## Background
A builder of spacecraft antenna and solar-array drives needs a rotary joint actuator: a stepper motor with a contact-free magnetic holding brake. It turns the input of the builder's own gearing, then holds it for months. The builder supplies the electronics and the home switch, and fits every unit into the same drive. Ten units a year are needed.

## Goals
- Torque of 0.22 N m continuous and 0.32 N m peak, up to 300 rpm, with endless rotation.
- Hold 0.6 N m on every 1.8° step without power. The brake also takes no power while the motor runs. An overload may turn the held shaft but must not damage it.
- Two separately driven motor windings, so that one broken circuit does not stop the drive.
- Mass of 1.0 kg.
- A clear way along the axis for an 11 mm harness.
- Unit cost of €12,000, with at most €3,000 of special tooling in all.

## Constraints
- Envelope: 95 mm diameter, including leads beside the body; 75 mm long, without the leads behind it.
- Mount: a split bulkhead, 5.5 mm thick with a 52 H7 bore. On the lead side it has a 12 mm wide cable opening, 38 to 46 mm from the axis. Six radial M3 screws stand 60° apart, the first 30° from the lead side, 3 mm behind the bulkhead's front face. The unit's centre of mass lies within 5 mm of the bulkhead's mid-plane.
- Output: eight M2 screws on a 20 mm circle, around a 14.5 mm spigot.
- Payload on the output: 0.5 kg, at 40 g of launch load in any direction.
- Supply: 28 V. Winding heat is at most 8 W at 20 °C. The electronics can give short pulses of up to 40 A from stored charge.
- Vacuum, −50 to +70 °C. Outgassing: total mass loss under 1 %, condensables under 0.1 %.
- All connections are flying leads, and none may turn with the shaft.

The designer's answer:

## What launch and a long hold ask for

At 40 g the payload pulls 0.5 × 40 × 9.81 = 196 N across the shaft. Along it, the turning parts (about 0.38 kg) add to that: 0.88 × 392 = 345 N. I design for 200 N and 360 N at the output face.

The hold must cost no power in either state, so the brake needs two stable magnetic states. It must hold on each of 200 steps a turn.

## A motor and a brake on either side of one bulkhead

| Choice | Taken | Alternative | Why it loses |
|---|---|---|---|
| Layout | motor behind the bulkhead, brake in front | both in front | the centre of a 67 mm body would lie some 36 mm from the bulkhead's mid-plane; 5 mm is allowed |
| Bearings | both in one bore, ahead of the motor | one in each end cover | the cover's fits would add to the motor's 0.1 mm gap, and it could not come off for service |
| Brake state | magnetised by one pulse, demagnetised by a decaying train | permanent field, cancelled by a coil | the coil would draw current all the time the motor runs |
| Brake gaps | one toothed, one plain | both toothed | rows 0.9° out of step would work against each other |
| Bearing housing | titanium | aluminium | 70 K of cooling squeezes the bearings by 32 × 13.3e-6 × 70 = 0.030 mm; titanium opens by 0.004 mm or less |

A steel housing would also suit the bearings, but weighs about 80 g more (23 cm³ × 3.5 g/cm³).

## Torque from 8 W

Fifty rotor teeth and two phases give 360 / (4 × 50) = 1.8°. The stator has eight poles of six teeth, in a 12.25 mm stack with a 46 mm bore. The rotor is 45.8 mm across, with a samarium-cobalt ring between two stacks.

Each pole is wound with two wires in hand, 50 turns of each. One wire serves the main winding and the other the spare. Four coils of 0.5 Ω make a phase, so the heat is 2 × 2 Ω × 1.4² = 7.8 W. I estimate 0.49 N m at pull-out, less 0.06 N m of drag, against 0.32 N m at peak.

Four M2.5 tie screws clamp the stator through metal posts, so the load bypasses plastic and pole tips. Friction holds 4 × 750 × 0.15 = 450 N, against 200 N at launch.

## A brake that remembers its state

Six AlNiCo segments stand between two iron rings in the drum. Flux crosses the 0.15 mm toothed gap into the disc, returns along the rotor ring, and crosses a plain 0.2 mm gap.

AlNiCo is chosen because a coil can reverse it. A coil of 108 turns at 23 A gives 2,480 A over 9.5 mm of magnet, or 261 kA/m before gap losses. Its coercivity is about 50 kA/m. A decaying alternating train frees the brake.

The segments total 800 mm². At 1.0 T they would drive 0.8 mWb. That puts 1.4 T in the rotor ring's 589 mm² hub, but 2.4 T in 336 mm² of tooth tips. The teeth therefore saturate first and limit the torque. I estimate 0.75 N m when hot. Overload slips the shaft from tooth to tooth, without contact.

## Keeping thin gaps open at 40 g

Two 20 × 32 × 7 angular contact bearings stand back to back, 19 mm apart. Spacers ground to one length preserve their matched 200 N preload. It lifts off at about 2.83 × 200 = 566 N, above the 360 N load.

From the bearings, load passes through the titanium shield and six M2.5 screws into the drum's boss, which the bulkhead grips. The drum's 1.5 mm wall carries none of it. With loose fits and 40 g across the shaft, I estimate that the disc moves 0.11 mm in its 0.15 mm gap. The rotor's movement in the motor's 0.1 mm gap is still to be worked out.

## Ten a year, without dies or moulds

| Pieces | Material | Process | What it asks of the shape |
|---|---|---|---|
| Motor laminations | electrical steel M270-35A | laser-cut, ground as stacks | stock on the working diameters |
| Front shield, shaft | titanium grade 2 | turned, milled, ground | wheel reliefs; related seats in one holding |
| Rotor hub, spacers | titanium grade 2 | turned; spacers ground | plain round sections |
| Pole rings, disc, rotor ring | mild steel S235, painted | turned, drilled; gap faces ground or turned | round tooth spaces |
| Drum, stator ring | aluminium 6061-T6 | turned, anodised | round sections |
| Rear shield | aluminium 6061-T6 | laser-cut, drilled | flat plate |
| Caps, former, bush, terminal block | phenolic laminate | turned or milled | simple cuts from tube or sheet |
| End insulators | PA12 | powder printed | one shape for both ends |
| Posts, nuts | stainless steel 316 | turned | short bar parts |
| Termination board | FR4 | etched, drilled | flat ring |

The tooling limit rules out a lamination die and an insulator mould. It also settles the brake's teeth: 200 small holes are drilled in each part, then ground open. The front pole ring's 68.4 mm flange bore is smaller than its 70.5 mm toothed bore, so a broach or wire has no free way through.

Bearings, magnets, screws, dowels, key, wire and solder cups are bought.

## Ten leads, none turning

Eight motor leads are soldered to a ring-shaped board behind the coils. They leave through a bush that takes their pull, and fork into a main and a spare bundle. Two brake leads rise through a slot in the drum from a terminal block held between the magnets. The shaft's 13 mm bore stays free.

## Solder, test, then pour

1. Bond and wind the stator. Fit the shield, board and bush; solder and test.
2. Bond the end caps on. With the shield and insulators they form the mould for one vacuum pour, which fixes winding, board and shield together.
3. Fit bearings, spacers and ring nut from the rear.
4. Build the brake's fixed parts in the drum, and screw it to the shield through the open bore.
5. Press in the shaft, with disc and rotor ring, from the front.
6. Fit motor rotor, locknut and cover from the rear.

For service, four screws free the cover and expose the locknut. The resin keeps the stator in place.

## Check against the brief

| Target | Verdict |
|---|---|
| 0.22 / 0.32 N m, 300 rpm | to be tested; estimated pull-out 0.49 N m, 23 V at 300 rpm |
| 0.6 N m hold on each step | to be tested; estimate 0.75 N m |
| No brake power in either state | met; pulses only |
| Overload without damage | to be tested; the teeth do not touch |
| Two windings | met for the motor; they share poles, so a short between wires can affect both; open for the brake's single coil |
| 1.0 kg | missed: about 1.13 kg, summed from the parts |
| 11 mm harness | met: 13 mm |
| 95 × 75 mm | met: 85 mm circle over the brake leads, 67 mm long |
| Mount and output | met: 52 h7 boss, 5.5 mm long, six M3 at 60°, 3 mm behind the front face; the brake leads, 40.2 to 42.4 mm from the axis, pass through the cable opening (38 to 46 mm); eight M2 around a 14.5 mm bore |
| Centre of mass | met by estimate: about 1 mm from mid-plane |
| 40 g | along the shaft, preload met: 566 N against 360 N; across it, preload and gaps to be tested, as the payload's centre may lie ahead of the output face; the buyer must say where, and the sums be redone |
| 28 V, 8 W, 40 A | heat at 20 °C not shown: 7.8 W leaves 0.2 W for the wire's tolerance, so the current must be set to each unit's measured resistance; pulse current to be tested, planned at 23 A |
| −50 to +70 °C | to be tested; at +70 °C the drum's play round the pole rings grows by 77 × 11.6e-6 × 50 = 0.045 mm; at −50 °C it shrinks by 0.063 mm, more than the 0.03 mm there is, and the squeeze on rings and gap must be worked out |
| Outgassing | to be tested; phenolic and PA12 take up water, and the silicone and paint are risks too; any that fails needs another grade |
| Flying leads, none turning; endless rotation | met: all ten leave fixed parts, and the shaft has no stop |
| €12,000, €3,000 tooling | not costed; laser cutting, printing and drilled teeth serve it, but quotes are needed for both sums |

To lose the 0.13 kg, the brake's iron parts and the motor's stator and rotor stacks must be pared; how much each can give has to be worked out, as it takes from the 0.75 N m of hold and the 0.49 N m of pull-out. The model that follows still has these parts at their full weight, and it should not be released until they are lighter.

Three points on the brake also stay open. The brake is a detent that I expect to catch only below about 60 rpm, so the motor must stop first; the buyer has yet to confirm stored charge for that stop if the supply fails. The brake has one coil, with no spare: a break while locked stops the drive, as the motor's 0.49 N m cannot overcome 0.75 N m. It needs a second winding, or the buyer's agreement to do without. Its leads bend at a radius of 2 mm, less than their own 2.2 mm diameter, and need a handling test; if they fail, the bend must grow into the 46 − 42.4 = 3.6 mm left in the cable opening.

design.py (build123d, millimetres) builds the pieces and their assembly, and ends with product, the parts list, where each made piece names the folder of its shop programs. Its other words: bodies: what moves as one, the first standing still; joins: how the copies of a body hold; joints: a tree, each at 0 in the pose drawn; cables: drawn only; order: each copy with the way it comes from, and how far; show: about six seconds of the product at work; stands: false if it is held, hung or bolted down; mounted: what a wall, door or bench holds; part_of: the larger machine; in_place: wound, tied or threaded where it sits; yearly: how many are made in a year; spec: the ratings, loads, sizes and flows of such a product; drives: what moves each axis; tools: tool points with their payload. Part 1 of 2:

FILE: design.py
"""Hybrid stepper motor with a contact-free, bistable magnetic holding brake, for a spacecraft rotary drive."""

from math import cos, radians, sin, sqrt, tan

from build123d import *


# Each piece is built about Z, which is the shaft's axis; its X points up in the product, toward the leads.
# Names that end in _AT are places along the shaft, from the rear face of the stator toward the flange.

# ---- Fits and edges
PILOT_PLAY = 0.02  # on diameter
HOUSING_PLAY = 0.03  # H7/g6: ground pilots in the fine-bored drum
PRESS = 0.01
SLIP_PLAY = 0.05
BOND_PLAY = 0.1
LOOSE_PLAY = 0.4  # printed, laser-cut and routed pieces
MOTOR_GAP, BRAKE_GAP, RETURN_GAP = 0.1, 0.15, 0.2  # radial: at the motor, the brake's teeth and its plain return
EDGE = 0.2
LEAD_IN = 0.3
RUNNING_ROOM = 0.5  # between turning and fixed faces

# ---- Threads and standard parts
M2, M2_5, M3 = 2, 2.5, 3
PITCH = {M2: 0.4, M2_5: 0.45, M3: 0.5}
CLEARANCE = {M2: 2.2, M2_5: 2.7}  # ISO 273, fine
SINK_D = {M2: 4.5, M2_5: 5.6}  # ISO 10642 heads
SINK_KEY = {M2: 1.3, M2_5: 1.5}
CAP_HEAD_D, CAP_KEY = 4.5, 2  # ISO 4762 M2.5
DRILL_POINT = 118
DOWEL_D, LONG_DOWEL_L = 2, 18  # ISO 2338, austenitic and so not magnetic; each stands fast in one piece, and in a radial slot of the next
DOWEL_HOLE_D = DOWEL_D + PILOT_PLAY
KEY_W, KEY_L = 4, 8  # DIN 6885 A
FINE_PITCH, THREAD_CHAMFER, THREAD_RELIEF_W = 1, 0.75, 2  # locknut and ring nut
BEARING = (20, 32, 7)  # 71804 angular contact, stainless, vacuum grease: bore, outside, width
SEAT_D, HOUSING_D = BEARING[0] + PRESS, BEARING[1]  # k5 and H6
INNER_ABUTMENT_D, OUTER_ABUTMENT_D = 23, 28.5  # each touches one ring only
BALLS, BALL_SHARE, RING_SHARE = 14, 0.28, 0.32  # ball and ring, as shares of outside less bore

# ---- Stator
STATOR_D, STATOR_L = 74, 13
SHEET, STATOR_SHEETS = 0.35, 35  # each bonded stack is counted and lapped to its length within 0.1
STACK_D, STACK_BORE = 72, 46
STACK_L = STATOR_SHEETS * SHEET
POLES, POLE_TEETH, POLE_W = 8, 6, 10
POLE_START = 180 / POLES
SHOE_BACK, YOKE_FLAT, SLOT_D = 25, 31.3, 67  # slot walls, from the axis
MOTOR_TEETH, MOTOR_TOOTH_W, MOTOR_TOOTH_H = 50, 1.15, 1.2  # 1.8 degree steps
TOOTH_PITCH = 360 / MOTOR_TEETH
SHOE_ANGLE = (POLE_TEETH - 1) * TOOTH_PITCH / 2 + MOTOR_TOOTH_W / STACK_BORE / radians(1)
TIES, TIE_START, TIE_CIRCLE, TIE_L = 4, 45, 59, 30
POST_D, POST_SEAT = 4.5, 0.5  # the posts lead each tie screw's clamp straight through a lug of the stack
STATOR_DOWEL_ANGLE = 180

# ---- Winding
LINER_T, LINER_L = 0.2, 13
COIL_BUILD, COIL_BEND_R = 3, 0.8
INSULATOR_D, INSULATOR_BORE, INSULATOR_WALL = SLOT_D - LOOSE_PLAY, 46.6, 0.8
BRIDGE_T, CHEEK_H = 1.2, 4.9  # the cheeks stand 0.7 over the end turns
COIL_END = BRIDGE_T + COIL_BUILD
WIRE_END_D, WIRE_END_R, WIRE_END_PITCH = 0.8, 28.2, 2.4  # sleeved

# ---- End caps: the cups that the winding is potted in
CAP_D, CAP_L, CAP_EDGE_R, CAP_END_WALL = 70, 9.5, 1.5, 1.2
NOTCH_ANGLE, NOTCH_H, NOTCH_R, BLEND_R = 25, 2.8, 2, 1
REAR_CAP_BORE, REAR_CAP_LIP, REAR_CAP_TAPER = 66.3, 2.6, 0.6
RESIN_LEVEL = CAP_L - REAR_CAP_LIP - REAR_CAP_TAPER

# ---- Drum
DRUM_D, DRUM_BORE, DRUM_L, DRUM_CHAMFER = 80, 77, 28.5, 1.5
NECK_D, NECK_L = 50, 6.5
DRUM_AT = STATOR_L + CAP_L + NECK_L
DRUM_FLOOR, DRUM_HOLE, DRUM_WELL_D, DRUM_WELL = 2, 37, 47.5, 2.6
# Host's face: a split bulkhead grips the boss (h7) against the drum's rear wall, in the plane of the unit's centre of mass, and six radial
# screws hold the unit there along and about the axis. The thin wall round the brake carries none of it.
BOSS_D, BOSS_L = 52, 5.5
MOUNT_SCREWS, MOUNT_START, MOUNT_Z, MOUNT_THREAD_L, MOUNT_DRILL_L = 6, 30, -3, 5, 6  # M3
DRUM_SCREWS, DRUM_SCREW_CIRCLE, DRUM_SCREW_L = 6, 42, 10
DRUM_DOWEL_ANGLE, DRUM_DOWEL_L = 15, 6
DOWEL_SLOT_L, DOWEL_SLOT_ROOM = 3, 0.5
LEAD_SLOT_L, LEAD_SLOT_W, LEAD_SLOT_Z = 11.4, 4, 14.5
RECESS = 3.5
FACE_AT = DRUM_AT + DRUM_L - RECESS
AXIS_HEIGHT = DRUM_D / 2

# ---- Shields and bearings
# Both bearings stand back to back in one bore of the front shield. The two spacers are ground to one length, so ring nut and locknut
# close the matched pair to 200 N as mounted, whatever the rings' widths. It lifts off at 560 N; rotor and payload give 360 N at 40 g.
REAR_BEARING_AT, SPACER_L = 17, 12
FRONT_BEARING_AT = REAR_BEARING_AT + BEARING[2] + SPACER_L
SHOULDER_AT = FRONT_BEARING_AT + BEARING[2]
SPIGOT_L, FRONT_FLANGE_T, NOSE_D, NOSE_LIP = 1.7, 3.75, 36.6, 1.5
FRONT_FLANGE_Z = STATOR_L + CAP_L - CAP_END_WALL - STACK_L
NECK_Z, PILOT_Z, HOUSING_Z = DRUM_AT - BOSS_L - STACK_L, DRUM_AT - STACK_L, SHOULDER_AT - STACK_L
FRONT_SHIELD_L = HOUSING_Z + NOSE_LIP
DRUM_THREAD_L, DRUM_DRILL_L = 5.9, 7
RING_NUT_D, RING_NUT_L, RING_NUT_NOSE = 34, 6.5, 1  # M34 x 1
RING_NUT_SLOTS, RING_NUT_SLOT_W, RING_NUT_SLOT_H = 4, 4, 1.2
HOUSING_RELIEF_D, HOUSING_RELIEF_Z = 34.4, REAR_BEARING_AT - STACK_L - LEAD_IN - THREAD_RELIEF_W
REAR_SHIELD_D, REAR_SHIELD_T, REAR_SHIELD_Z = REAR_CAP_BORE - LOOSE_PLAY, 2.5, 9.2
FRONT_POST_L, REAR_POST_L = FRONT_FLANGE_Z - FRONT_FLANGE_T + POST_SEAT, REAR_SHIELD_Z - REAR_SHIELD_T

# ---- Brake
BRAKE_TEETH = 200  # one for each full step; there is one row only, so no second row has to be brought into phase
DISC_D, DISC_T = 70.2, 4
DISC_FLUTE_D, DISC_FLUTE_CIRCLE = 0.7, 69.9
DISC_AT = FACE_AT - DISC_T
DISC_HOLE_ANGLES, DISC_OUTER_CIRCLE, DISC_INNER_CIRCLE = (0, 145, -145), 57.5, 35
DISC_NOTCHES, DISC_NOTCH_REACH, DISC_BORE_CHAMFER = 3, 14.5, 0.5
RING_D, RING_LAND_L, RING_MOUTH = 50.2, 3.5, 2  # the plain face of the return gap
RING_BORE, RING_HUB_D, RING_FLANGE_D, RING_FLANGE_T = 41, 49.3, 64.5, 2.5  # the hub carries the whole flux of the lock pulse
RING_SCREW_L, DISC_SCREW_L = 6, 6
POLE_D = DRUM_BORE - HOUSING_PLAY  # both pole rings are piloted in the drum
REAR_POLE_AT, REAR_POLE_T, REAR_POLE_WEB = DRUM_AT + DRUM_FLOOR, 4, 3.5
FORMER_AT, MAGNET_AT, RING_AT = REAR_POLE_AT + REAR_POLE_WEB, REAR_POLE_AT + REAR_POLE_T, REAR_POLE_AT + RUNNING_ROOM
RING_L = DISC_AT - RING_AT
FRONT_POLE_BORE, REAR_POLE_BORE = DISC_D + 2 * BRAKE_GAP, RING_D + 2 * RETURN_GAP
POLE_FLUTE_D, POLE_FLUTE_CIRCLE = 0.75, 70.8  # round tooth spaces, drilled and ground open like the disc's
CHIP_ROOM_D, CHIP_ROOM_W = 72.4, 1.5  # behind the teeth, where drill and wheel run out
POLE_FLANGE_BORE = 68.4
MAGNETS, MAGNET_ANGLE, MAGNET_D, MAGNET_BORE, MAGNET_L = 6, 49, 76.8, 68.2, 9.5
TERMINAL_ANGLE = 4  # the gaps between the magnets take the terminal block, the dowel opposite it, and the four screws
POLE_CIRCLE, POLE_DOWEL_ANGLE, POLE_DOWEL_AT = 72, TERMINAL_ANGLE + 180, DRUM_AT + RUNNING_ROOM
POLE_SCREW_L, POLE_THREAD_L, POLE_DRILL_L = 18, 3.2, 3.9  # they draw front ring, magnets and rear ring onto the drum's floor
FRONT_POLE_AT = MAGNET_AT + MAGNET_L
FRONT_POLE_L = FACE_AT - FRONT_POLE_AT
POLE_TEETH_Z = FRONT_POLE_L - DISC_T
POLE_NOTCH_H = POLE_DOWEL_AT + LONG_DOWEL_L + DOWEL_SLOT_ROOM - FRONT_POLE_AT
FORMER_D, FORMER_BORE, FORMER_WALL, FORMER_CHEEK, BRAKE_COIL_D = 68, 51.2, 1, 1.5, 67.2
FORMER_L = DISC_AT - RING_FLANGE_T - RUNNING_ROOM - FORMER_AT
BARREL_D = FORMER_BORE + 2 * FORMER_WALL
WIRE_WAY_W, WIRE_WAY_L = 2.6, 3.5  # for both ends of the brake coil, through the rear cheek and the terminal block
TERMINAL_R, TERMINAL_L, TERMINAL_W, TERMINAL_T, TERMINAL_NOTCH_H = 34.3, 10.3, 6.2, 2.5, 1
CUP_D, CUP_L, CUP_BORE, CUP_DEPTH, CUP_PITCH = 1.8, 3.8, 1.3, 2.5, 2.8  # for AWG 18
CUP_X = DRUM_AT + LEAD_SLOT_Z - MAGNET_AT

# ---- Shaft and motor rotor
FLANGE_D, FLANGE_BORE, FLANGE_HOLES, FLANGE_CIRCLE = 26, 14.5, 8, 20
FLANGE_START = 180 / FLANGE_HOLES
FLANGE_THREAD_L, FLANGE_DRILL_L, FLANGE_BORE_L, SHAFT_BORE = 4.5, 5.8, 40, 13
COLLAR_T, ROTOR_SEAT_D, SEAT_TAPER_L = 2.5, 19.8, 1  # the bearings pass clear over thread and rotor seat
RELIEF_W, RELIEF_DEPTH = 0.8, 0.25
KEY_ANGLE, KEY_FLOOR, KEYWAY_W, KEYWAY_L = 180, 8.6, KEY_W + PILOT_PLAY, 8.5
DRIVE_PIN_L, DRIVE_PIN_TIP = 4, 13.8
ROTOR_D, ROTOR_SHEETS = STACK_BORE - 2 * MOTOR_GAP, 12
ROTOR_MAGNET = (40, 26, 1.5)  # outside, bore, length
ROTOR_L = 2 * ROTOR_SHEETS * SHEET + ROTOR_MAGNET[2]
ROTOR_ROOM = 0.8  # to the spigot's end; the hub seats on both inner rings, and each may be 0.25 under its width (ISO 492, matched pairs)
ROTOR_AT = STACK_L - SPIGOT_L - ROTOR_ROOM - ROTOR_L
# The rotor is bonded on a hub of the shaft's own metal. The locknut clamps hub, inner rings and spacer, and no sheet or glue line:
# 80 K of cooling takes 2 of its 13 microns of stretch.
HUB_D, HUB_PROUD, HUB_FLANGE_D, HUB_FLANGE_T, HUB_RECESS_D, HUB_RECESS = INNER_ABUTMENT_D, 0.5, 26, 1, 20.4, 1.5
HUB_AT = ROTOR_AT - HUB_PROUD
HUB_L, HUB_FLANGE_Z, KEY_Z = REAR_BEARING_AT - HUB_AT, HUB_PROUD + ROTOR_L, HUB_PROUD + ROTOR_L / 2
NUT_D, NUT_L, NUT_FLATS, NUT_NOSE_D, NUT_NOSE = 24.5, 4, 22, 21.6, 0.5
NUT_THREAD_D, THREAD_L, TAIL_D = 17, 4.5, 15.5  # M17 x 1
SHAFT_END_AT = -REAR_SHIELD_Z
SHAFT_L = FACE_AT - SHAFT_END_AT

# ---- Board and leads
BOARD_D, BOARD_BORE, BOARD_T, BOARD_HOLE, SOLDER_H = 66, INSULATOR_BORE, 0.8, POST_D + LEAD_IN, 1.2
POUR_HOLE_D, POUR_CIRCLE, POUR_ANGLES = 5, 56, (90, 270)  # over two slots with no lug: the resin goes in at one, the air out at the other
MOTOR_LEAD_D, MOTOR_LEAD_R, MOTOR_LEAD_RUN = 1.4, 29.4, 23
FORK_ANGLE, FORK_R, FORK_L = 55, 8, 8.5
BRAKE_LEAD_D, BRAKE_LEAD_RUN, BRAKE_LEAD_BEND = 2.2, 24, 2  # fine-stranded silicone wire, which takes the tight elbow
COIL_WIRE_D = 0.8  # sleeved
GROMMET_D, GROMMET_BORE, GROMMET_L = 79, 74, 6.4  # sunk in the drum's wall
BUSH_WINDOW, BUSH_BODY, BUSH_COLLAR = (2.9, 5.7, 0.8), (4.8, 7.6, 1.55), (6.4, 9.2, 2.35)  # radial, across, corner
SHIELD_NOTCH_R, SHIELD_NOTCH_W = MOTOR_LEAD_R - (BUSH_BODY[0] + LOOSE_PLAY) / 2, BUSH_BODY[1] + LOOSE_PLAY
BUSH_COLLAR_T = 0.8  # inside the shield, where it takes a pull on the leads
BOARD_TOP = CHEEK_H + BOARD_T
BUSH_BODY_L = REAR_SHIELD_Z - BOARD_TOP - BUSH_COLLAR_T

# ---- Half sections of the turned pieces: (diameter, z) or (diameter, z, chamfer), from the rear of the bore round the outside
STATOR_RING = [
    (STACK_D + SLIP_PLAY, 0, LEAD_IN), (STATOR_D, 0, EDGE), (STATOR_D, STATOR_L, EDGE),
    (SLOT_D, STATOR_L), (SLOT_D, STACK_L), (STACK_D + SLIP_PLAY, STACK_L),
]
FRONT_CAP = [
    (SLOT_D, 0, LEAD_IN), (CAP_D, 0), (CAP_D, CAP_L),
    (NECK_D + BOND_PLAY, CAP_L, EDGE), (NECK_D + BOND_PLAY, CAP_L - CAP_END_WALL, LEAD_IN), (SLOT_D, CAP_L - CAP_END_WALL),
]
REAR_CAP = [
    (SLOT_D, 0, LEAD_IN), (CAP_D, 0), (CAP_D, CAP_L),
    (REAR_CAP_BORE, CAP_L, EDGE), (REAR_CAP_BORE, CAP_L - REAR_CAP_LIP), (SLOT_D, RESIN_LEVEL),
]
SPIGOT_D, PILOT_D = STACK_BORE - PILOT_PLAY, DRUM_HOLE - HOUSING_PLAY
FRONT_SHIELD = [
    (RING_NUT_D, -SPIGOT_L, LEAD_IN), (SPIGOT_D, -SPIGOT_L, LEAD_IN), (SPIGOT_D, FRONT_FLANGE_Z - FRONT_FLANGE_T),
    (SLOT_D - BOND_PLAY, FRONT_FLANGE_Z - FRONT_FLANGE_T, LEAD_IN), (SLOT_D - BOND_PLAY, FRONT_FLANGE_Z, LEAD_IN),
    (NECK_D, FRONT_FLANGE_Z), (NECK_D, NECK_Z, LEAD_IN), (PILOT_D, NECK_Z), (PILOT_D, PILOT_Z), (NOSE_D, PILOT_Z + SEAT_TAPER_L),
    (NOSE_D, FRONT_SHIELD_L, LEAD_IN), (OUTER_ABUTMENT_D, FRONT_SHIELD_L, EDGE), (OUTER_ABUTMENT_D, HOUSING_Z, EDGE), (HOUSING_D, HOUSING_Z),
    (HOUSING_D, HOUSING_RELIEF_Z + THREAD_RELIEF_W, LEAD_IN), (HOUSING_RELIEF_D, HOUSING_RELIEF_Z + THREAD_RELIEF_W),
    (HOUSING_RELIEF_D, HOUSING_RELIEF_Z), (RING_NUT_D, HOUSING_RELIEF_Z),
]
SHIELD_RELIEFS = [  # z, outside, inside: where the wheel runs out at the spigot, at the pilot and in the bearings' bore
    (FRONT_FLANGE_Z - FRONT_FLANGE_T - RELIEF_W, SLOT_D, SPIGOT_D - 2 * RELIEF_DEPTH),
    (NECK_Z, NECK_D, PILOT_D - 2 * RELIEF_DEPTH),
    (HOUSING_Z - RELIEF_W, HOUSING_D + 2 * RELIEF_DEPTH, OUTER_ABUTMENT_D),
]
RESIN_END_AT, CHEEK_AT = STACK_L + FRONT_FLANGE_Z - FRONT_FLANGE_T, STACK_L + CHEEK_H
RESIN_D = INSULATOR_D - INSULATOR_WALL
POTTING = [
    (INSULATOR_BORE, -RESIN_LEVEL), (SLOT_D, -RESIN_LEVEL), (SLOT_D, -CHEEK_H), (RESIN_D, -CHEEK_H), (RESIN_D, 0), (STACK_D, 0), (STACK_D, STACK_L),
    (RESIN_D, STACK_L), (RESIN_D, CHEEK_AT), (SLOT_D, CHEEK_AT), (SLOT_D, RESIN_END_AT), (SPIGOT_D, RESIN_END_AT), (SPIGOT_D, STACK_L), (INSULATOR_BORE, STACK_L),
]
DRUM = [
    (DRUM_HOLE, -BOSS_L, LEAD_IN), (BOSS_D, -BOSS_L, LEAD_IN), (BOSS_D, 0), (DRUM_D, 0, DRUM_CHAMFER), (DRUM_D, DRUM_L, EDGE), (DRUM_BORE, DRUM_L, LEAD_IN),
    (DRUM_BORE, DRUM_FLOOR), (DRUM_WELL_D, DRUM_FLOOR, EDGE), (DRUM_WELL_D, DRUM_FLOOR - DRUM_WELL), (DRUM_HOLE, DRUM_FLOOR - DRUM_WELL, EDGE),
]
REAR_POLE_RING = [
    (REAR_POLE_BORE, 0, EDGE), (POLE_D, 0, LEAD_IN), (POLE_D, REAR_POLE_T, EDGE),
    (FORMER_D + BOND_PLAY, REAR_POLE_T, EDGE), (FORMER_D + BOND_PLAY, REAR_POLE_WEB), (REAR_POLE_BORE, REAR_POLE_WEB, EDGE),
]
FRONT_POLE_RING = [
    (POLE_FLANGE_BORE, 0, EDGE), (POLE_D, 0, LEAD_IN), (POLE_D, FRONT_POLE_L), (FRONT_POLE_BORE, FRONT_POLE_L), (FRONT_POLE_BORE, POLE_TEETH_Z),
    (CHIP_ROOM_D, POLE_TEETH_Z), (CHIP_ROOM_D, POLE_TEETH_Z - CHIP_ROOM_W), (POLE_FLANGE_BORE, POLE_TEETH_Z - CHIP_ROOM_W),
]
COIL_FORMER = [
    (FORMER_BORE, 0, EDGE), (FORMER_D, 0, LEAD_IN), (FORMER_D, FORMER_CHEEK), (BARREL_D, FORMER_CHEEK),
    (BARREL_D, FORMER_L - FORMER_CHEEK), (FORMER_D, FORMER_L - FORMER_CHEEK), (FORMER_D, FORMER_L, LEAD_IN), (FORMER_BORE, FORMER_L, LEAD_IN),
]
FACE_DISC = [(FLANGE_D, 0, LEAD_IN), (DISC_D, 0), (DISC_D, DISC_T), (FLANGE_D, DISC_T, DISC_BORE_CHAMFER)]
ROTOR_RING = [
    (RING_BORE, 0, RING_MOUTH), (RING_D, 0, EDGE), (RING_D, RING_LAND_L), (RING_HUB_D, RING_LAND_L), (RING_HUB_D, RING_L - RING_FLANGE_T),
    (RING_FLANGE_D, RING_L - RING_FLANGE_T, EDGE), (RING_FLANGE_D, RING_L, EDGE), (RING_BORE, RING_L, LEAD_IN),
]
THREAD_Z = HUB_AT - NUT_L - THREAD_CHAMFER - SHAFT_END_AT
ROTOR_STEP_Z = THREAD_Z + THREAD_L + THREAD_RELIEF_W
SEAT_Z, SHOULDER_Z = REAR_BEARING_AT - SHAFT_END_AT, SHOULDER_AT - SHAFT_END_AT
COLLAR_Z = SHAFT_L - DISC_T - COLLAR_T
DRIVE_PIN_Z = SHAFT_L - DISC_T / 2
SHAFT = [
    (SHAFT_BORE, 0, LEAD_IN), (TAIL_D, 0, LEAD_IN), (TAIL_D, THREAD_Z), (NUT_THREAD_D, THREAD_Z + THREAD_CHAMFER), (NUT_THREAD_D, ROTOR_STEP_Z),
    (ROTOR_SEAT_D, ROTOR_STEP_Z, LEAD_IN), (ROTOR_SEAT_D, SEAT_Z - SEAT_TAPER_L), (SEAT_D, SEAT_Z), (SEAT_D, SHOULDER_Z),
    (INNER_ABUTMENT_D, SHOULDER_Z, EDGE), (INNER_ABUTMENT_D, COLLAR_Z), (RING_BORE - PILOT_PLAY, COLLAR_Z, LEAD_IN),
    (RING_BORE - PILOT_PLAY, SHAFT_L - DISC_T, EDGE), (FLANGE_D - PILOT_PLAY, SHAFT_L - DISC_T), (FLANGE_D - PILOT_PLAY, SHAFT_L, EDGE),
    (FLANGE_BORE, SHAFT_L, EDGE), (FLANGE_BORE, SHAFT_L - FLANGE_BORE_L), (SHAFT_BORE, SHAFT_L - FLANGE_BORE_L - (FLANGE_BORE - SHAFT_BORE) / 2),
]
SHAFT_RELIEFS = [  # z, width, diameter: behind the thread, and at the bearing's shoulder
    (THREAD_Z + THREAD_L, THREAD_RELIEF_W, TAIL_D),
    (SHOULDER_Z - RELIEF_W, RELIEF_W, BEARING[0] - 2 * RELIEF_DEPTH),
]
PILOT_RELIEF = (SHAFT_L - DISC_T, RELIEF_W, FLANGE_D - 2 * RELIEF_DEPTH)
HUB_BORE = ROTOR_SEAT_D + PILOT_PLAY
ROTOR_HUB = [
    (HUB_BORE, 0, EDGE), (HUB_D, 0, EDGE), (HUB_D, HUB_FLANGE_Z), (HUB_FLANGE_D, HUB_FLANGE_Z, EDGE),
    (HUB_FLANGE_D, HUB_FLANGE_Z + HUB_FLANGE_T, EDGE), (HUB_D, HUB_FLANGE_Z + HUB_FLANGE_T), (HUB_D, HUB_L, EDGE),
    (HUB_RECESS_D, HUB_L), (HUB_RECESS_D, HUB_L - HUB_RECESS), (HUB_BORE, HUB_L - HUB_RECESS - LEAD_IN),
]
HUB_RELIEF = (HUB_FLANGE_Z - RELIEF_W, RELIEF_W, HUB_D - 2 * RELIEF_DEPTH)
INNER_SPACER = [
    (BEARING[0] + SLIP_PLAY, 0, LEAD_IN), (INNER_ABUTMENT_D, 0, EDGE), (INNER_ABUTMENT_D, SPACER_L, EDGE), (BEARING[0] + SLIP_PLAY, SPACER_L, LEAD_IN),
]
OUTER_SPACER = [
    (OUTER_ABUTMENT_D, 0, EDGE), (HOUSING_D - SLIP_PLAY, 0, LEAD_IN), (HOUSING_D - SLIP_PLAY, SPACER_L, LEAD_IN), (OUTER_ABUTMENT_D, SPACER_L, EDGE),
]
RING_NUT = [
    (OUTER_ABUTMENT_D, 0, EDGE), (RING_NUT_D, 0, THREAD_CHAMFER), (RING_NUT_D, RING_NUT_L - RING_NUT_NOSE, THREAD_CHAMFER),
    (HOUSING_D - LOOSE_PLAY, RING_NUT_L - RING_NUT_NOSE), (HOUSING_D - LOOSE_PLAY, RING_NUT_L, EDGE), (OUTER_ABUTMENT_D, RING_NUT_L, EDGE),
]
LOCKNUT = [
    (NUT_THREAD_D, 0, EDGE), (NUT_D, 0, LEAD_IN), (NUT_D, NUT_L - NUT_NOSE, EDGE),
    (NUT_NOSE_D, NUT_L - NUT_NOSE), (NUT_NOSE_D, NUT_L), (NUT_THREAD_D, NUT_L, EDGE),
]
FRONT_POST, REAR_POST = [[(CLEARANCE[M2_5], 0), (POST_D, 0), (POST_D, length, EDGE), (CLEARANCE[M2_5], length)] for length in (FRONT_POST_L, REAR_POST_L)]


def polar(radius, angle):
    return radius * cos(radians(angle)), radius * sin(radians(angle))


def on_circle(diameter, angles):
    return [polar(diameter / 2, angle) for angle in angles]


def spaced(count, start=0):
    return [start + k * 360 / count for k in range(count)]


TIE_HOLES = on_circle(TIE_CIRCLE, spaced(TIES, TIE_START))
STATOR_DOWEL_HOLE = polar(TIE_CIRCLE / 2, STATOR_DOWEL_ANGLE)
DRUM_SCREW_HOLES = on_circle(DRUM_SCREW_CIRCLE, spaced(DRUM_SCREWS))
DRUM_DOWEL_HOLE = polar(DRUM_SCREW_CIRCLE / 2, DRUM_DOWEL_ANGLE)
MOUNT_ANGLES = spaced(MOUNT_SCREWS, MOUNT_START)
POLE_SCREW_HOLES = on_circle(POLE_CIRCLE, [gap for gap in spaced(MAGNETS, TERMINAL_ANGLE) if gap not in (TERMINAL_ANGLE, POLE_DOWEL_ANGLE)])
POLE_DOWEL_HOLE = polar(POLE_CIRCLE / 2, POLE_DOWEL_ANGLE)
RING_SCREW_HOLES = on_circle(DISC_OUTER_CIRCLE, DISC_HOLE_ANGLES)
DISC_SCREW_HOLES = on_circle(DISC_INNER_CIRCLE, DISC_HOLE_ANGLES)
FLANGE_SCREW_HOLES = on_circle(FLANGE_CIRCLE, spaced(FLANGE_HOLES, FLANGE_START))
LEAD_PADS = [(MOTOR_LEAD_R + row * MOTOR_LEAD_D, column * MOTOR_LEAD_D) for row in (-0.5, 0.5) for column in (-1.5, -0.5, 0.5, 1.5)]
WIRE_ENDS = [(WIRE_END_R, column * WIRE_END_PITCH) for column in (-1.5, -0.5, 0.5, 1.5)]
POUR_HOLES = on_circle(POUR_CIRCLE, POUR_ANGLES)
CUP_HOLES = [(CUP_X, hand * CUP_PITCH / 2) for hand in (-1, 1)]
DRUM_DOWEL_DEPTH = DRUM_DOWEL_L / 2
DRIVE_PIN_DEPTH = (FLANGE_D - PILOT_PLAY) / 2 - (DRIVE_PIN_TIP - DRIVE_PIN_L)
REAM_ROOM = 0.7  # drilled on below a dowel's end


def half_section(corners):
    """The sketch that a turned piece is revolved from."""
    with BuildSketch(Plane.XZ) as section:
        Polygon(*[(d / 2, z) for d, z, *_ in corners], align=None)
        for d, z, *size in corners:
            if size:
                chamfer(section.vertices().sort_by_distance((d / 2, z, 0))[0], size[0])
    return section.sketch


def annulus(outside, bore, z=0):
    with BuildSketch(Plane.XY.offset(z)) as ring:
        Circle(outside / 2)
        Circle(bore / 2, mode=Mode.SUBTRACT)
    return ring.sketch


def sector(inner, outer, angle):
    with BuildSketch() as piece:
        with BuildLine():
            near = CenterArc((0, 0), inner, -angle / 2, angle)
            far = CenterArc((0, 0), outer, -angle / 2, angle)
            Line(near @ 0, far @ 0)
            Line(near @ 1, far @ 1)
        make_face()
    return piece.sketch


def radial_slot(inner, outer, width, angle, z=0):
    """With round ends, which reach those two radii."""
    with BuildSketch(Plane.XY.offset(z)) as slot:
        with PolarLocations((inner + outer) / 2, 1, angle):
            SlotOverall(outer - inner, width)
    return slot.sketch


def radial(radius, angle, z=0):
    """A plane that faces outward from the axis, its X along the shaft."""
    return Plane((*polar(radius, angle), z), x_dir=(0, 0, 1), z_dir=(*polar(1, angle), 0))


def fluted_gaps():
    """The spaces between the disc's teeth; a tooth stands on X."""
    with BuildSketch() as gaps:
        with PolarLocations(DISC_FLUTE_CIRCLE / 2, BRAKE_TEETH, 180 / BRAKE_TEETH):
            Circle(DISC_FLUTE_D / 2)
    return gaps.sketch


def pole_gaps():
    """The spaces between the front pole ring's teeth; a tooth stands on X."""
    with BuildSketch(Plane.XY.offset(POLE_TEETH_Z)) as gaps:
        with PolarLocations(POLE_FLUTE_CIRCLE / 2, BRAKE_TEETH, 180 / BRAKE_TEETH):
            Circle(POLE_FLUTE_D / 2)
    return gaps.sketch


def blind_hole(d, depth):
    """A drilled hole down from z = 0, with the drill's point."""
    with BuildPart() as hole:
        revolve(half_section([(0, 0), (0, -depth - d / 2 / tan(radians(DRILL_POINT / 2))), (d, -depth), (d, 0)]), Axis.Z)
    return hole.part


def tapped_hole(d, thread, drilled):
    with BuildPart() as hole:
        add(blind_hole(d - PITCH[d], drilled))
        Cylinder(d / 2, thread, align=(Align.CENTER, Align.CENTER, Align.MAX))
    return hole.part


def cap_notch():
    """The arch over one pole."""
    with BuildPart() as notch:
        extrude(sector(SLOT_D / 2 - NOTCH_R, CAP_D / 2 + NOTCH_R, NOTCH_ANGLE), NOTCH_H)
        fillet(notch.edges().group_by(Axis.Z)[-1].filter_by(GeomType.LINE), NOTCH_R)
    return notch.part


# ---- Motor, fixed


def make_stator_ring():
    with BuildPart() as ring:
        revolve(half_section(STATOR_RING), Axis.Z)
    return ring.part


def shoe(back):
    """Half of a pole's shoe, from within the bore to its flat back."""
    return [(u, u * tan(radians(SHOE_ANGLE))) for u in (STACK_BORE / 4, back)]


def stator_iron(outside=STACK_D, bore=STACK_BORE):
    """Yoke, poles and lugs."""
    yoke_end = sqrt((SLOT_D / 2) ** 2 - YOKE_FLAT**2)
    pole = [*shoe(SHOE_BACK), (SHOE_BACK, POLE_W / 2), (YOKE_FLAT, POLE_W / 2), (YOKE_FLAT, yoke_end), (SLOT_D / 2 + 1, yoke_end / 2)]
    with BuildSketch() as iron:
        Circle(outside / 2)
        Circle(SLOT_D / 2, mode=Mode.SUBTRACT)
        with PolarLocations(0, POLES, POLE_START):
            Polygon(*[(u, -t) for u, t in pole], *pole[::-1], align=None)
        for angle in (*spaced(TIES, TIE_START), STATOR_DOWEL_ANGLE):
            add(radial_slot((TIE_CIRCLE - POST_D) / 2, (SLOT_D + POST_D) / 2, POST_D, angle))
        Circle(bore / 2, mode=Mode.SUBTRACT)
    return iron.sketch


def stator_outline(outside=STACK_D, bore=STACK_BORE):
    gap_angles = [angle + (k + 1 - POLE_TEETH / 2) * TOOTH_PITCH for angle in spaced(POLES, POLE_START) for k in range(POLE_TEETH - 1)]
    with BuildSketch() as sheet:
        add(stator_iron(outside, bore))
        with Locations(*[Location(polar(STACK_BORE / 2, angle), angle) for angle in gap_angles]):
            RectangleRounded(2 * MOTOR_TOOTH_H, radians(TOOTH_PITCH) * STACK_BORE / 2 - MOTOR_TOOTH_W, LEAD_IN, mode=Mode.SUBTRACT)
        with Locations(*TIE_HOLES):
            Circle(CLEARANCE[M2_5] / 2, mode=Mode.SUBTRACT)
    return sheet.sketch


def make_stator_lamination():
    with BuildPart() as lamination:
        extrude(stator_outline(), SHEET)
        with Locations(STATOR_DOWEL_HOLE):
            Hole(DOWEL_HOLE_D / 2)
    return lamination.part


def make_slot_liner():
    """Its flap is folded over the coil's side after winding."""
    with BuildPart() as liner:
        with BuildSketch():
            with Locations((SHOE_BACK, POLE_W / 2)):
                Rectangle(YOKE_FLAT - SHOE_BACK, COIL_BUILD + 2 * LINER_T, align=Align.MIN)
            with Locations((SHOE_BACK + LINER_T, POLE_W / 2 + LINER_T)):
                Rectangle(YOKE_FLAT - SHOE_BACK - 2 * LINER_T, COIL_BUILD, align=Align.MIN, mode=Mode.SUBTRACT)
        extrude(amount=LINER_L / 2, both=True)
    return liner.part


def make_end_insulator():
    """A bridge on each pole backs the end turns, between an inner and an outer cheek; its rim shuts the cap's arches against the resin"""
    inner_cheek, bridge_w = shoe(SHOE_BACK - BOND_PLAY), POLE_W - 2 * BOND_PLAY
    with BuildSketch() as winding_room:
        Circle(INSULATOR_D / 2 - INSULATOR_WALL)
        RegularPolygon(YOKE_FLAT + BOND_PLAY, POLES, major_radius=False, mode=Mode.INTERSECT)
    with BuildSketch(Plane.YZ.offset(SHOE_BACK - INSULATOR_WALL)) as bridge:
        Rectangle(bridge_w, BRIDGE_T, align=(Align.CENTER, Align.MIN))
        fillet(bridge.vertices().group_by(Axis.Y)[-1], COIL_BEND_R)
    with BuildPart() as insulator:
        with BuildSketch():
            Circle(INSULATOR_D / 2)
            add(winding_room.sketch, mode=Mode.SUBTRACT)
            with PolarLocations(0, POLES, POLE_START):
                Polygon(*[(u, -t) for u, t in inner_cheek], *inner_cheek[::-1], align=None)
            Circle(INSULATOR_BORE / 2, mode=Mode.SUBTRACT)
        extrude(amount=CHEEK_H)
        for angle in spaced(POLES, POLE_START):
            extrude(bridge.sketch.rotate(Axis.Z, angle), YOKE_FLAT - SHOE_BACK + 2 * INSULATOR_WALL)
    return insulator.part


def make_motor_coil():
    """Its four wire ends rise to the board."""
    wide, long = POLE_W + 2 * LINER_T, STACK_L + 2 * BRIDGE_T
    with BuildPart() as coil:
        with BuildSketch(Plane.YZ.offset(SHOE_BACK + LINER_T)):
            RectangleRounded(wide + 2 * COIL_BUILD, long + 2 * COIL_BUILD, COIL_BEND_R + COIL_BUILD)
            RectangleRounded(wide, long, COIL_BEND_R, mode=Mode.SUBTRACT)
        extrude(amount=YOKE_FLAT - SHOE_BACK - 2 * LINER_T)
        with BuildSketch(Plane.XY.offset(-STACK_L / 2 - COIL_END)):
            with Locations(*WIRE_ENDS):
                Circle(WIRE_END_D / 2)
        extrude(amount=COIL_END - CHEEK_H)
    return coil.part


def make_potting():
    """One pour under vacuum, after all joints are soldered and tested, round a PTFE mandrel in the bore and with waxed screws in the posts.
    Caps, insulators and front shield are its mould: it runs in through the board, fills the slots, buries coils and board, and bonds the stator to the shield."""
    insulator, liner = make_end_insulator(), make_slot_liner()
    with BuildPart() as resin:
        revolve(half_section(POTTING), Axis.Z)
        extrude(stator_iron(STATOR_D), STACK_L, mode=Mode.SUBTRACT)
        with Locations((0, 0, STACK_L), Rot(180, 0, 0)):
            add(insulator, mode=Mode.SUBTRACT)
        with Locations((0, 0, STACK_L / 2)):
            with PolarLocations(0, POLES, POLE_START):
                add([make_motor_coil(), liner, liner.rotate(Axis.X, 180)], mode=Mode.SUBTRACT)
        with Locations(Location((0, 0, -CHEEK_H), (180, 0, 0))):
            add(make_termination_board(), mode=Mode.SUBTRACT)
        with Locations(*TIE_HOLES):
            Hole(POST_D / 2)
        with Locations(STATOR_DOWEL_HOLE):
            Cylinder(DOWEL_D / 2, RESIN_END_AT, align=(Align.CENTER, Align.CENTER, Align.MIN), mode=Mode.SUBTRACT)
        for outline, z, length in ((BUSH_COLLAR, -BOARD_TOP, -BUSH_COLLAR_T), (BUSH_BODY, -CHEEK_H, SOLDER_H)):  # the bush, and the leads' joints
            with BuildSketch(Plane.XY.offset(z)):
                with Locations((MOTOR_LEAD_R, 0)):
                    RectangleRounded(*outline)
            extrude(amount=length, mode=Mode.SUBTRACT)
    return resin.part


def end_cap(section):
    with BuildPart() as cap:
        revolve(half_section(section), Axis.Z)
        fillet(cap.edges().group_by(Axis.Z)[-1].filter_by(GeomType.CIRCLE).sort_by(SortBy.RADIUS)[-1], CAP_EDGE_R)
        with PolarLocations(0, POLES, POLE_START):
            add(cap_notch(), mode=Mode.SUBTRACT)
        outside = cap.faces().filter_by(GeomType.CYLINDER).sort_by(SortBy.AREA).filter_by(lambda face: abs(face.radius - CAP_D / 2) < EDGE)[-1]
        arches = outside.edges().filter_by(lambda edge: EDGE < (edge @ 0.5).Z < NOTCH_H + EDGE)
        fillet(arches, BLEND_R)
    return cap.part


def make_front_cap():
    return end_cap(FRONT_CAP)


def make_rear_cap():
    return end_cap(REAR_CAP)


def make_front_post():
    with BuildPart() as post:
        revolve(half_section(FRONT_POST), Axis.Z)
    return post.part


def make_rear_post():
    with BuildPart() as post:
        revolve(half_section(REAR_POST), Axis.Z)
    return post.part


def make_front_shield():
    """Carries both bearings, the stator on its spigot and the drum on its pilot."""
    flange_back = FRONT_FLANGE_Z - FRONT_FLANGE_T
    with BuildPart() as shield:
        revolve(half_section(FRONT_SHIELD), Axis.Z)
        for z, outside, inside in SHIELD_RELIEFS:
            extrude(annulus(outside, inside, z), RELIEF_W, mode=Mode.SUBTRACT)
        with Locations(*TIE_HOLES):
            Hole(M2_5 / 2)
        with BuildSketch(Plane.XY.offset(flange_back)):
            with Locations(*TIE_HOLES):
                Circle((POST_D + BOND_PLAY) / 2)
        extrude(amount=POST_SEAT, mode=Mode.SUBTRACT)
        extrude(radial_slot((TIE_CIRCLE - DOWEL_SLOT_L) / 2, (TIE_CIRCLE + DOWEL_SLOT_L) / 2, DOWEL_HOLE_D, STATOR_DOWEL_ANGLE, flange_back), FRONT_FLANGE_T, mode=Mode.SUBTRACT)
        with Locations(Plane.XY.offset(NECK_Z)):
            with Locations(*DRUM_SCREW_HOLES):
                add(tapped_hole(M2_5, DRUM_THREAD_L, DRUM_DRILL_L), mode=Mode.SUBTRACT)
            with Locations(DRUM_DOWEL_HOLE):
                add(blind_hole(DOWEL_HOLE_D, DRUM_DOWEL_DEPTH + REAM_ROOM), mode=Mode.SUBTRACT)
    return shield.part


def rear_shield_outline():
    with BuildSketch() as outline:
        add(annulus(REAR_SHIELD_D, TAIL_D + 2 * RUNNING_ROOM))
        with Locations((SHIELD_NOTCH_R, 0)):
            RectangleRounded(REAR_SHIELD_D / 2, SHIELD_NOTCH_W, BUSH_BODY[2], align=(Align.MIN, Align.CENTER), mode=Mode.SUBTRACT)
    return outline.sketch


def make_rear_shield():
    """A cover: it carries no bearing, and its notch lets it come off past the leads."""
    with BuildPart() as shield:
        extrude(rear_shield_outline(), REAR_SHIELD_T)
        with Locations(Plane.XY.offset(REAR_SHIELD_T)):
            with Locations(*TIE_HOLES):
                CounterSinkHole(CLEARANCE[M2_5] / 2, SINK_D[M2_5] / 2, REAR_SHIELD_T, 90)
    return shield.part


def make_termination_board():
    with BuildPart() as board:
        extrude(annulus(BOARD_D, BOARD_BORE), BOARD_T)
        with Locations(*TIE_HOLES):
            Hole(BOARD_HOLE / 2)
        with Locations(*POUR_HOLES):
            Hole(POUR_HOLE_D / 2)
    return board.part


def make_lead_bush():
    with BuildPart() as bush:
        with BuildSketch():
            RectangleRounded(*BUSH_COLLAR)
        extrude(amount=BUSH_COLLAR_T)
        with BuildSketch():
            RectangleRounded(*BUSH_BODY)
        extrude(amount=-BUSH_BODY_L)
        with BuildSketch():
            RectangleRounded(*BUSH_WINDOW)
        extrude(amount=BUSH_BODY_L, both=True, mode=Mode.SUBTRACT)
    return bush.part


def make_outer_spacer():
    with BuildPart() as spacer:
        revolve(half_section(OUTER_SPACER), Axis.Z)
    return spacer.part


def make_ring_nut():
    with BuildPart() as nut:
        revolve(half_section(RING_NUT), Axis.Z)
        with BuildSketch():
            with PolarLocations(RING_NUT_D / 2, RING_NUT_SLOTS):
                Rectangle(RING_NUT_D / 2, RING_NUT_SLOT_W)
        extrude(amount=RING_NUT_SLOT_H, mode=Mode.SUBTRACT)
    return nut.part


# ---- Shaft and motor rotor


def make_shaft():
    with BuildPart() as shaft:
        revolve(half_section(SHAFT), Axis.Z)
        for z, width, d in (*SHAFT_RELIEFS, PILOT_RELIEF):
            extrude(annulus(RING_BORE, d, z), width, mode=Mode.SUBTRACT)
        with Locations(*DISC_SCREW_HOLES):
            Hole(CLEARANCE[M2_5] / 2)
        with Locations(Plane.XY.offset(SHAFT_L)):
            with Locations(*FLANGE_SCREW_HOLES):
                add(tapped_hole(M2, FLANGE_THREAD_L, FLANGE_DRILL_L), mode=Mode.SUBTRACT)
        with BuildSketch(radial(KEY_FLOOR, KEY_ANGLE, ROTOR_STEP_Z)):
            SlotOverall(2 * KEYWAY_L, KEYWAY_W)
        extrude(amount=KEY_W, mode=Mode.SUBTRACT)
        with Locations(radial((FLANGE_D - PILOT_PLAY) / 2, KEY_ANGLE, DRIVE_PIN_Z)):
            add(blind_hole(DOWEL_HOLE_D, DRIVE_PIN_DEPTH + REAM_ROOM), mode=Mode.SUBTRACT)
    return shaft.part


def make_rotor_hub():
    """One key goes through its wall, into the shaft and into both stacks."""
    z, width, d = HUB_RELIEF
    with BuildPart() as hub:
        revolve(half_section(ROTOR_HUB), Axis.Z)
        extrude(annulus(HUB_FLANGE_D, d, z), width, mode=Mode.SUBTRACT)
        with BuildSketch(radial(KEY_FLOOR, KEY_ANGLE, KEY_Z)):
            SlotOverall(KEY_L + PILOT_PLAY, KEYWAY_W)
        extrude(amount=KEY_W, mode=Mode.SUBTRACT)
    return hub.part


def rotor_outline(outside=ROTOR_D, bore=HUB_D + PILOT_PLAY):
    """The teeth stand a quarter pitch off the keyway: a stack that is turned over is offset by half a pitch."""
    with BuildSketch() as sheet:
        Circle(outside / 2)
        with PolarLocations(ROTOR_D / 2, MOTOR_TEETH, TOOTH_PITCH / 4):
            RectangleRounded(2 * MOTOR_TOOTH_H, radians(TOOTH_PITCH) * ROTOR_D / 2 - MOTOR_TOOTH_W, LEAD_IN, mode=Mode.SUBTRACT)
        Circle(bore / 2, mode=Mode.SUBTRACT)
        with PolarLocations(KEY_FLOOR + KEY_W / 2, 1, KEY_ANGLE):
            Rectangle(KEY_W + 2 * BOND_PLAY, KEY_W + BOND_PLAY, mode=Mode.SUBTRACT)
    return sheet.sketch


def make_rotor_lamination():
    with BuildPart() as lamination:
        extrude(rotor_outline(), SHEET)
    return lamination.part


def make_motor_magnet():
    with BuildPart() as magnet:
        extrude(annulus(*ROTOR_MAGNET[:2]), ROTOR_MAGNET[2])
    return magnet.part


def make_inner_spacer():
    with BuildPart() as spacer:
        revolve(half_section(INNER_SPACER), Axis.Z)
    return spacer.part


def make_locknut():
    with BuildPart() as nut:
        revolve(half_section(LOCKNUT), Axis.Z)
        with BuildSketch():
            RegularPolygon(NUT_FLATS / 2, 6, major_radius=False, rotation=30)
        extrude(amount=NUT_L, mode=Mode.INTERSECT)
    return nut.part


# ---- Brake


def make_drum():
    with BuildPart() as drum:
        revolve(half_section(DRUM), Axis.Z)
        with Locations(*DRUM_SCREW_HOLES):
            Hole(CLEARANCE[M2_5] / 2)
        with Locations(*[Location((*hole, 0), (180, 0, 0)) for hole in POLE_SCREW_HOLES]):
            CounterSinkHole(CLEARANCE[M2] / 2, SINK_D[M2] / 2, DRUM_FLOOR, 90)
        extrude(radial_slot((POLE_CIRCLE - DOWEL_SLOT_L) / 2, (POLE_CIRCLE + DOWEL_SLOT_L) / 2, DOWEL_HOLE_D, POLE_DOWEL_ANGLE), DRUM_FLOOR, mode=Mode.SUBTRACT)
        extrude(radial_slot(0, (DRUM_SCREW_CIRCLE + DOWEL_SLOT_L) / 2, DOWEL_HOLE_D, DRUM_DOWEL_ANGLE, -BOSS_L), DRUM_DOWEL_DEPTH + DOWEL_SLOT_ROOM, mode=Mode.SUBTRACT)
        with Locations(*[radial(BOSS_D / 2, angle, MOUNT_Z) for angle in MOUNT_ANGLES]):
            add(tapped_hole(M3, MOUNT_THREAD_L, MOUNT_DRILL_L), mode=Mode.SUBTRACT)
        with BuildSketch(Plane.YZ):
            with Locations((0, LEAD_SLOT_Z)):
                SlotOverall(LEAD_SLOT_L, LEAD_SLOT_W)
        extrude(amount=DRUM_D / 2, mode=Mode.SUBTRACT)
    return drum.part


def make_rear_pole_ring():
    with BuildPart() as ring:
        revolve(half_section(REAR_POLE_RING), Axis.Z)
        with Locations(*POLE_SCREW_HOLES):
            Hole(CLEARANCE[M2] / 2)
        with Locations(POLE_DOWEL_HOLE):
            Hole(DOWEL_D / 2)  # grips the m6 dowel
    return ring.part


def make_front_pole_ring():
    with BuildPart() as ring:
        revolve(half_section(FRONT_POLE_RING), Axis.Z)
        with Locations(*[Location((*hole, 0), (180, 0, 0)) for hole in POLE_SCREW_HOLES]):
            add(tapped_hole(M2, POLE_THREAD_L, POLE_DRILL_L), mode=Mode.SUBTRACT)
        extrude(radial_slot(0, (POLE_CIRCLE + DOWEL_SLOT_L) / 2, DOWEL_HOLE_D, POLE_DOWEL_ANGLE), POLE_NOTCH_H, mode=Mode.SUBTRACT)
        extrude(radial_slot(0, DRUM_BORE, TERMINAL_W + LOOSE_PLAY, TERMINAL_ANGLE), TERMINAL_NOTCH_H, mode=Mode.SUBTRACT)
        extrude(pole_gaps(), DISC_T, mode=Mode.SUBTRACT)
    return ring.part


def make_brake_magnet():
    with BuildPart() as magnet:
        extrude(sector(MAGNET_BORE / 2, MAGNET_D / 2, MAGNET_ANGLE), MAGNET_L)
    return magnet.part


def make_coil_former():
    with BuildPart() as former:
        revolve(half_section(COIL_FORMER), Axis.Z)
        extrude(radial_slot(BARREL_D / 2, FORMER_D, WIRE_WAY_W, 0), FORMER_CHEEK, mode=Mode.SUBTRACT)
    return former.part


def make_brake_coil():
    with BuildPart() as coil:
        extrude(annulus(BRAKE_COIL_D, BARREL_D), FORMER_L - 2 * FORMER_CHEEK)
    return coil.part


def make_terminal_block():
    """Shut in between two magnets, the pole rings and the drum, it takes a pull on the brake's leads off the coil. X runs along the shaft."""
    with BuildPart() as block:
        Box(TERMINAL_L, TERMINAL_W, TERMINAL_T, align=(Align.MIN, Align.CENTER, Align.MIN))
        with BuildSketch():
            SlotOverall(2 * WIRE_WAY_L, WIRE_WAY_W)
        extrude(amount=TERMINAL_T, mode=Mode.SUBTRACT)
        with Locations(*CUP_HOLES):
            Hole((CUP_D - SLIP_PLAY) / 2)
    return block.part


def make_solder_cup():
    with BuildPart() as cup:
        revolve(half_section([(0, 0), (CUP_D, 0, EDGE), (CUP_D, CUP_L), (CUP_BORE, CUP_L), (CUP_BORE, CUP_L - CUP_DEPTH), (0, CUP_L - CUP_DEPTH)]), Axis.Z)
    return cup.part

def make_lead_grommet():
    """Cast round the brake's leads and their cups, at the near end of the drum's slot."""
    with BuildPart() as grommet:
        with BuildSketch(Plane.YZ):
            with Locations(((LEAD_SLOT_L - GROMMET_L) / 2, 0)):
                SlotOverall(GROMMET_L, LEAD_SLOT_W)
        extrude(amount=DRUM_D / 2)
        extrude(annulus(GROMMET_D, GROMMET_BORE), LEAD_SLOT_W, both=True, mode=Mode.INTERSECT)
        with Locations(radial(GROMMET_D / 2, TERMINAL_ANGLE, -CUP_X)):
            with Locations(*CUP_HOLES):
                Hole(BRAKE_LEAD_D / 2)
    return grommet.part


def make_face_disc():
    with BuildPart() as disc:
        revolve(half_section(FACE_DISC), Axis.Z)
        with Locations(*RING_SCREW_HOLES, *DISC_SCREW_HOLES):
            Hole(M2_5 / 2)
        with BuildSketch():  # the lower one takes the drive pin
            with PolarLocations(FLANGE_D / 2 - 1, DISC_NOTCHES, KEY_ANGLE):
                SlotOverall(2 * (DISC_NOTCH_REACH - FLANGE_D / 2 + 1), DOWEL_D + SLIP_PLAY)
        extrude(amount=DISC_T, mode=Mode.SUBTRACT)
        extrude(fluted_gaps(), DISC_T, mode=Mode.SUBTRACT)
    return disc.part


def make_rotor_ring():
    with BuildPart() as ring:
        revolve(half_section(ROTOR_RING), Axis.Z)
        with Locations(Location((0, 0, RING_L - RING_FLANGE_T), (180, 0, 0))):
            with Locations(*RING_SCREW_HOLES):
                CounterSinkHole(CLEARANCE[M2_5] / 2, SINK_D[M2_5] / 2, RING_FLANGE_T, 90)
    return ring.part


# ---- Standard parts


def make_inner_ring(bore, outside, width):
    section = outside - bore
    with BuildPart() as ring:
        extrude(annulus(bore + RING_SHARE * section, bore), width)
        with Locations((0, 0, width / 2)):
            Torus((bore + outside) / 4, BALL_SHARE * section / 2 + PILOT_PLAY, mode=Mode.SUBTRACT)
    return ring.part


def make_outer_ring(bore, outside, width):
    """With its balls, their cage and the two recessed shields."""
    section = outside - bore
    with BuildPart() as ring:
        extrude(annulus(outside, outside - RING_SHARE * section), width)
        for z in (LEAD_IN, width - 2 * LEAD_IN):
            extrude(annulus(outside, bore + RING_SHARE * section + EDGE, z), LEAD_IN)
        extrude(annulus(outside, bore + RING_SHARE * section + 2 * LEAD_IN, width / 2), 0.35 * width, both=True)
        with Locations((0, 0, width / 2)):
            with PolarLocations((bore + outside) / 4, BALLS):
                Sphere(BALL_SHARE * section / 2, rotation=(0, 90, 0))
    return ring.part


def make_countersunk_screw(d, length):
    with BuildPart() as screw:
        revolve(half_section([(0, -length), (d, -length, d / 10), (d, (d - SINK_D[d]) / 2), (SINK_D[d], 0), (0, 0)]), Axis.Z)
        with BuildSketch():
            RegularPolygon(SINK_KEY[d] / 2, 6, major_radius=False)
        extrude(amount=-0.4 * d, mode=Mode.SUBTRACT)
    return screw.part


def make_cap_screw(d, length):
    with BuildPart() as screw:
        revolve(half_section([(0, -length), (d, -length, d / 10), (d, 0), (CAP_HEAD_D, 0), (CAP_HEAD_D, d, d / 10), (0, d)]), Axis.Z)
        with BuildSketch(Plane.XY.offset(d)):
            RegularPolygon(CAP_KEY / 2, 6, major_radius=False)
        extrude(amount=-0.55 * d, mode=Mode.SUBTRACT)
    return screw.part


def make_dowel(length):
    with BuildPart() as dowel:
        revolve(half_section([(0, 0), (DOWEL_D, 0, EDGE), (DOWEL_D, length, EDGE), (0, length)]), Axis.Z)
    return dowel.part


def make_rotor_key():
    with BuildPart() as key:
        with BuildSketch():
            SlotOverall(KEY_L, KEY_W)
        extrude(amount=KEY_W)
    return key.part


# ---- Places in the product
SHAFT_FRAME = Plane((0, 0, AXIS_HEIGHT), x_dir=(0, 0, 1), z_dir=(1, 0, 0)).location
FORWARD, BACK, BELOW = [1, 0, 0], [-1, 0, 0], [0, 0, -1]
OUTWARD = [0, -sin(radians(TERMINAL_ANGLE)), cos(radians(TERMINAL_ANGLE))]  # from the terminal block
TERMINAL_FRAME = SHAFT_FRAME * radial(TERMINAL_R, TERMINAL_ANGLE, MAGNET_AT).location


def at(along, where=(0, 0), turn=0):
    """Facing the flange."""
    return SHAFT_FRAME * Pos(*where, along) * Rot(0, 0, turn)


def back_at(along, where=(0, 0), turn=0):
    """Facing the rear."""
    return at(along, where, turn) * Rot(180, 0, 0)


def point(along, up, side):
    return [along, -side, AXIS_HEIGHT + up]


def motor_lead(up, side):
    """From its pad through the bush, straight back, and round the fork into its branch."""
    hand = 1 if side > 0 else -1
    radius = FORK_R + MOTOR_LEAD_D - abs(side)
    fork_at = -CAP_L - MOTOR_LEAD_RUN
    back, out = polar(1, FORK_ANGLE)
    bent_at, bent_side = fork_at - radius * out, side + hand * radius * (1 - back)
    branch = [-back, -hand * out, 0]
    return [
        ["frame", point(-BOARD_TOP, up, side), BACK],
        ["frame", point(-REAR_SHIELD_Z, up, side), BACK],
        ["frame", point(fork_at, up, side), BACK],
        ["frame", point(bent_at, up, bent_side), branch],
        ["frame", point(bent_at - FORK_L * back, up, bent_side + hand * FORK_L * out), branch],
    ]


def by_terminal(along, radius, across, way):
    """A point of a cable in the terminal block's gap, or over it."""
    up, side = polar(1, TERMINAL_ANGLE)
    return ["frame", point(along, radius * up - across * side, radius * side + across * up), way]


def coil_end(hand, radius):
    """From a layer of the brake coil out through the former's cheek, and along the terminal block to its cup."""
    way_at, across, bend = FORMER_AT + FORMER_CHEEK - RUNNING_ROOM, hand * WIRE_WAY_W / 4, 3 * COIL_WIRE_D
    top = TERMINAL_R + TERMINAL_T + COIL_WIRE_D / 2
    return [
        by_terminal(way_at, radius, across, OUTWARD),
        by_terminal(way_at, top - bend, across, OUTWARD),
        by_terminal(way_at + bend, top, across, FORWARD),
        by_terminal(MAGNET_AT + CUP_X - CUP_D / 2, top, hand * CUP_PITCH / 2, FORWARD),
    ]


def brake_lead(hand):
    """Soldered into its cup through the drum's slot, it rises and lies back along the drum."""
    slot_at, top = DRUM_AT + LEAD_SLOT_Z, (DRUM_D + BRAKE_LEAD_D) / 2 + EDGE
    return [
        by_terminal(slot_at, TERMINAL_R + CUP_L, hand * CUP_PITCH / 2, OUTWARD),
        by_terminal(slot_at, top - BRAKE_LEAD_BEND, hand * CUP_PITCH / 2, OUTWARD),
        by_terminal(slot_at - BRAKE_LEAD_BEND, top, hand * BRAKE_LEAD_D / 2, BACK),
        by_terminal(slot_at - BRAKE_LEAD_RUN, top, hand * BRAKE_LEAD_D / 2, BACK),
    ]


def copies(name, count, first=1):
    return [f"{name}-{k}" for k in range(first, first + count)]


def put(names, way, travel):
    return {"put": names if isinstance(names, list) else [names], "from": way, "travel": travel}


def stacking(names):
    return [{"put": names[:1]}, *[put(name, BACK, 5) for name in names[1:]]]


def bonded_stack(names):
    return [[a, b, "glue"] for a, b in zip(names, names[1:])]


if __name__ == "__main__":
    stator_lamination, rotor_lamination = make_stator_lamination(), make_rotor_lamination()
    slot_liner, end_insulator, motor_coil = make_slot_liner(), make_end_insulator(), make_motor_coil()
    front_post, rear_post = make_front_post(), make_rear_post()
    brake_magnet, solder_cup = make_brake_magnet(), make_solder_cup()
    tie_screw = make_countersunk_screw(M2_5, TIE_L)
    drum_screw = make_cap_screw(M2_5, DRUM_SCREW_L)
    pole_screw = make_countersunk_screw(M2, POLE_SCREW_L)
    ring_screw = make_countersunk_screw(M2_5, RING_SCREW_L)
    disc_screw = make_cap_screw(M2_5, DISC_SCREW_L)

    assembly = Compound(children=[
        at(0) * make_stator_ring(),  # Stator ring-1
        *[at(STACK_L - (k + 1) * SHEET) * stator_lamination for k in range(STATOR_SHEETS)],  # Stator lamination
        at(STACK_L + FRONT_FLANGE_Z - DOWEL_SLOT_ROOM - LONG_DOWEL_L, STATOR_DOWEL_HOLE) * make_dowel(LONG_DOWEL_L),  # Stator dowel-1
        *[place(STACK_L / 2, turn=a) * slot_liner for a in spaced(POLES, POLE_START) for place in (at, back_at)],  # Slot liner
        at(STACK_L) * end_insulator,  # Front insulator-1
        back_at(0) * end_insulator,  # Rear insulator-1
        *[at(STACK_L / 2, turn=a) * motor_coil for a in spaced(POLES, POLE_START)],  # Motor coil
        *[at(STACK_L, hole) * front_post for hole in TIE_HOLES],  # Front post
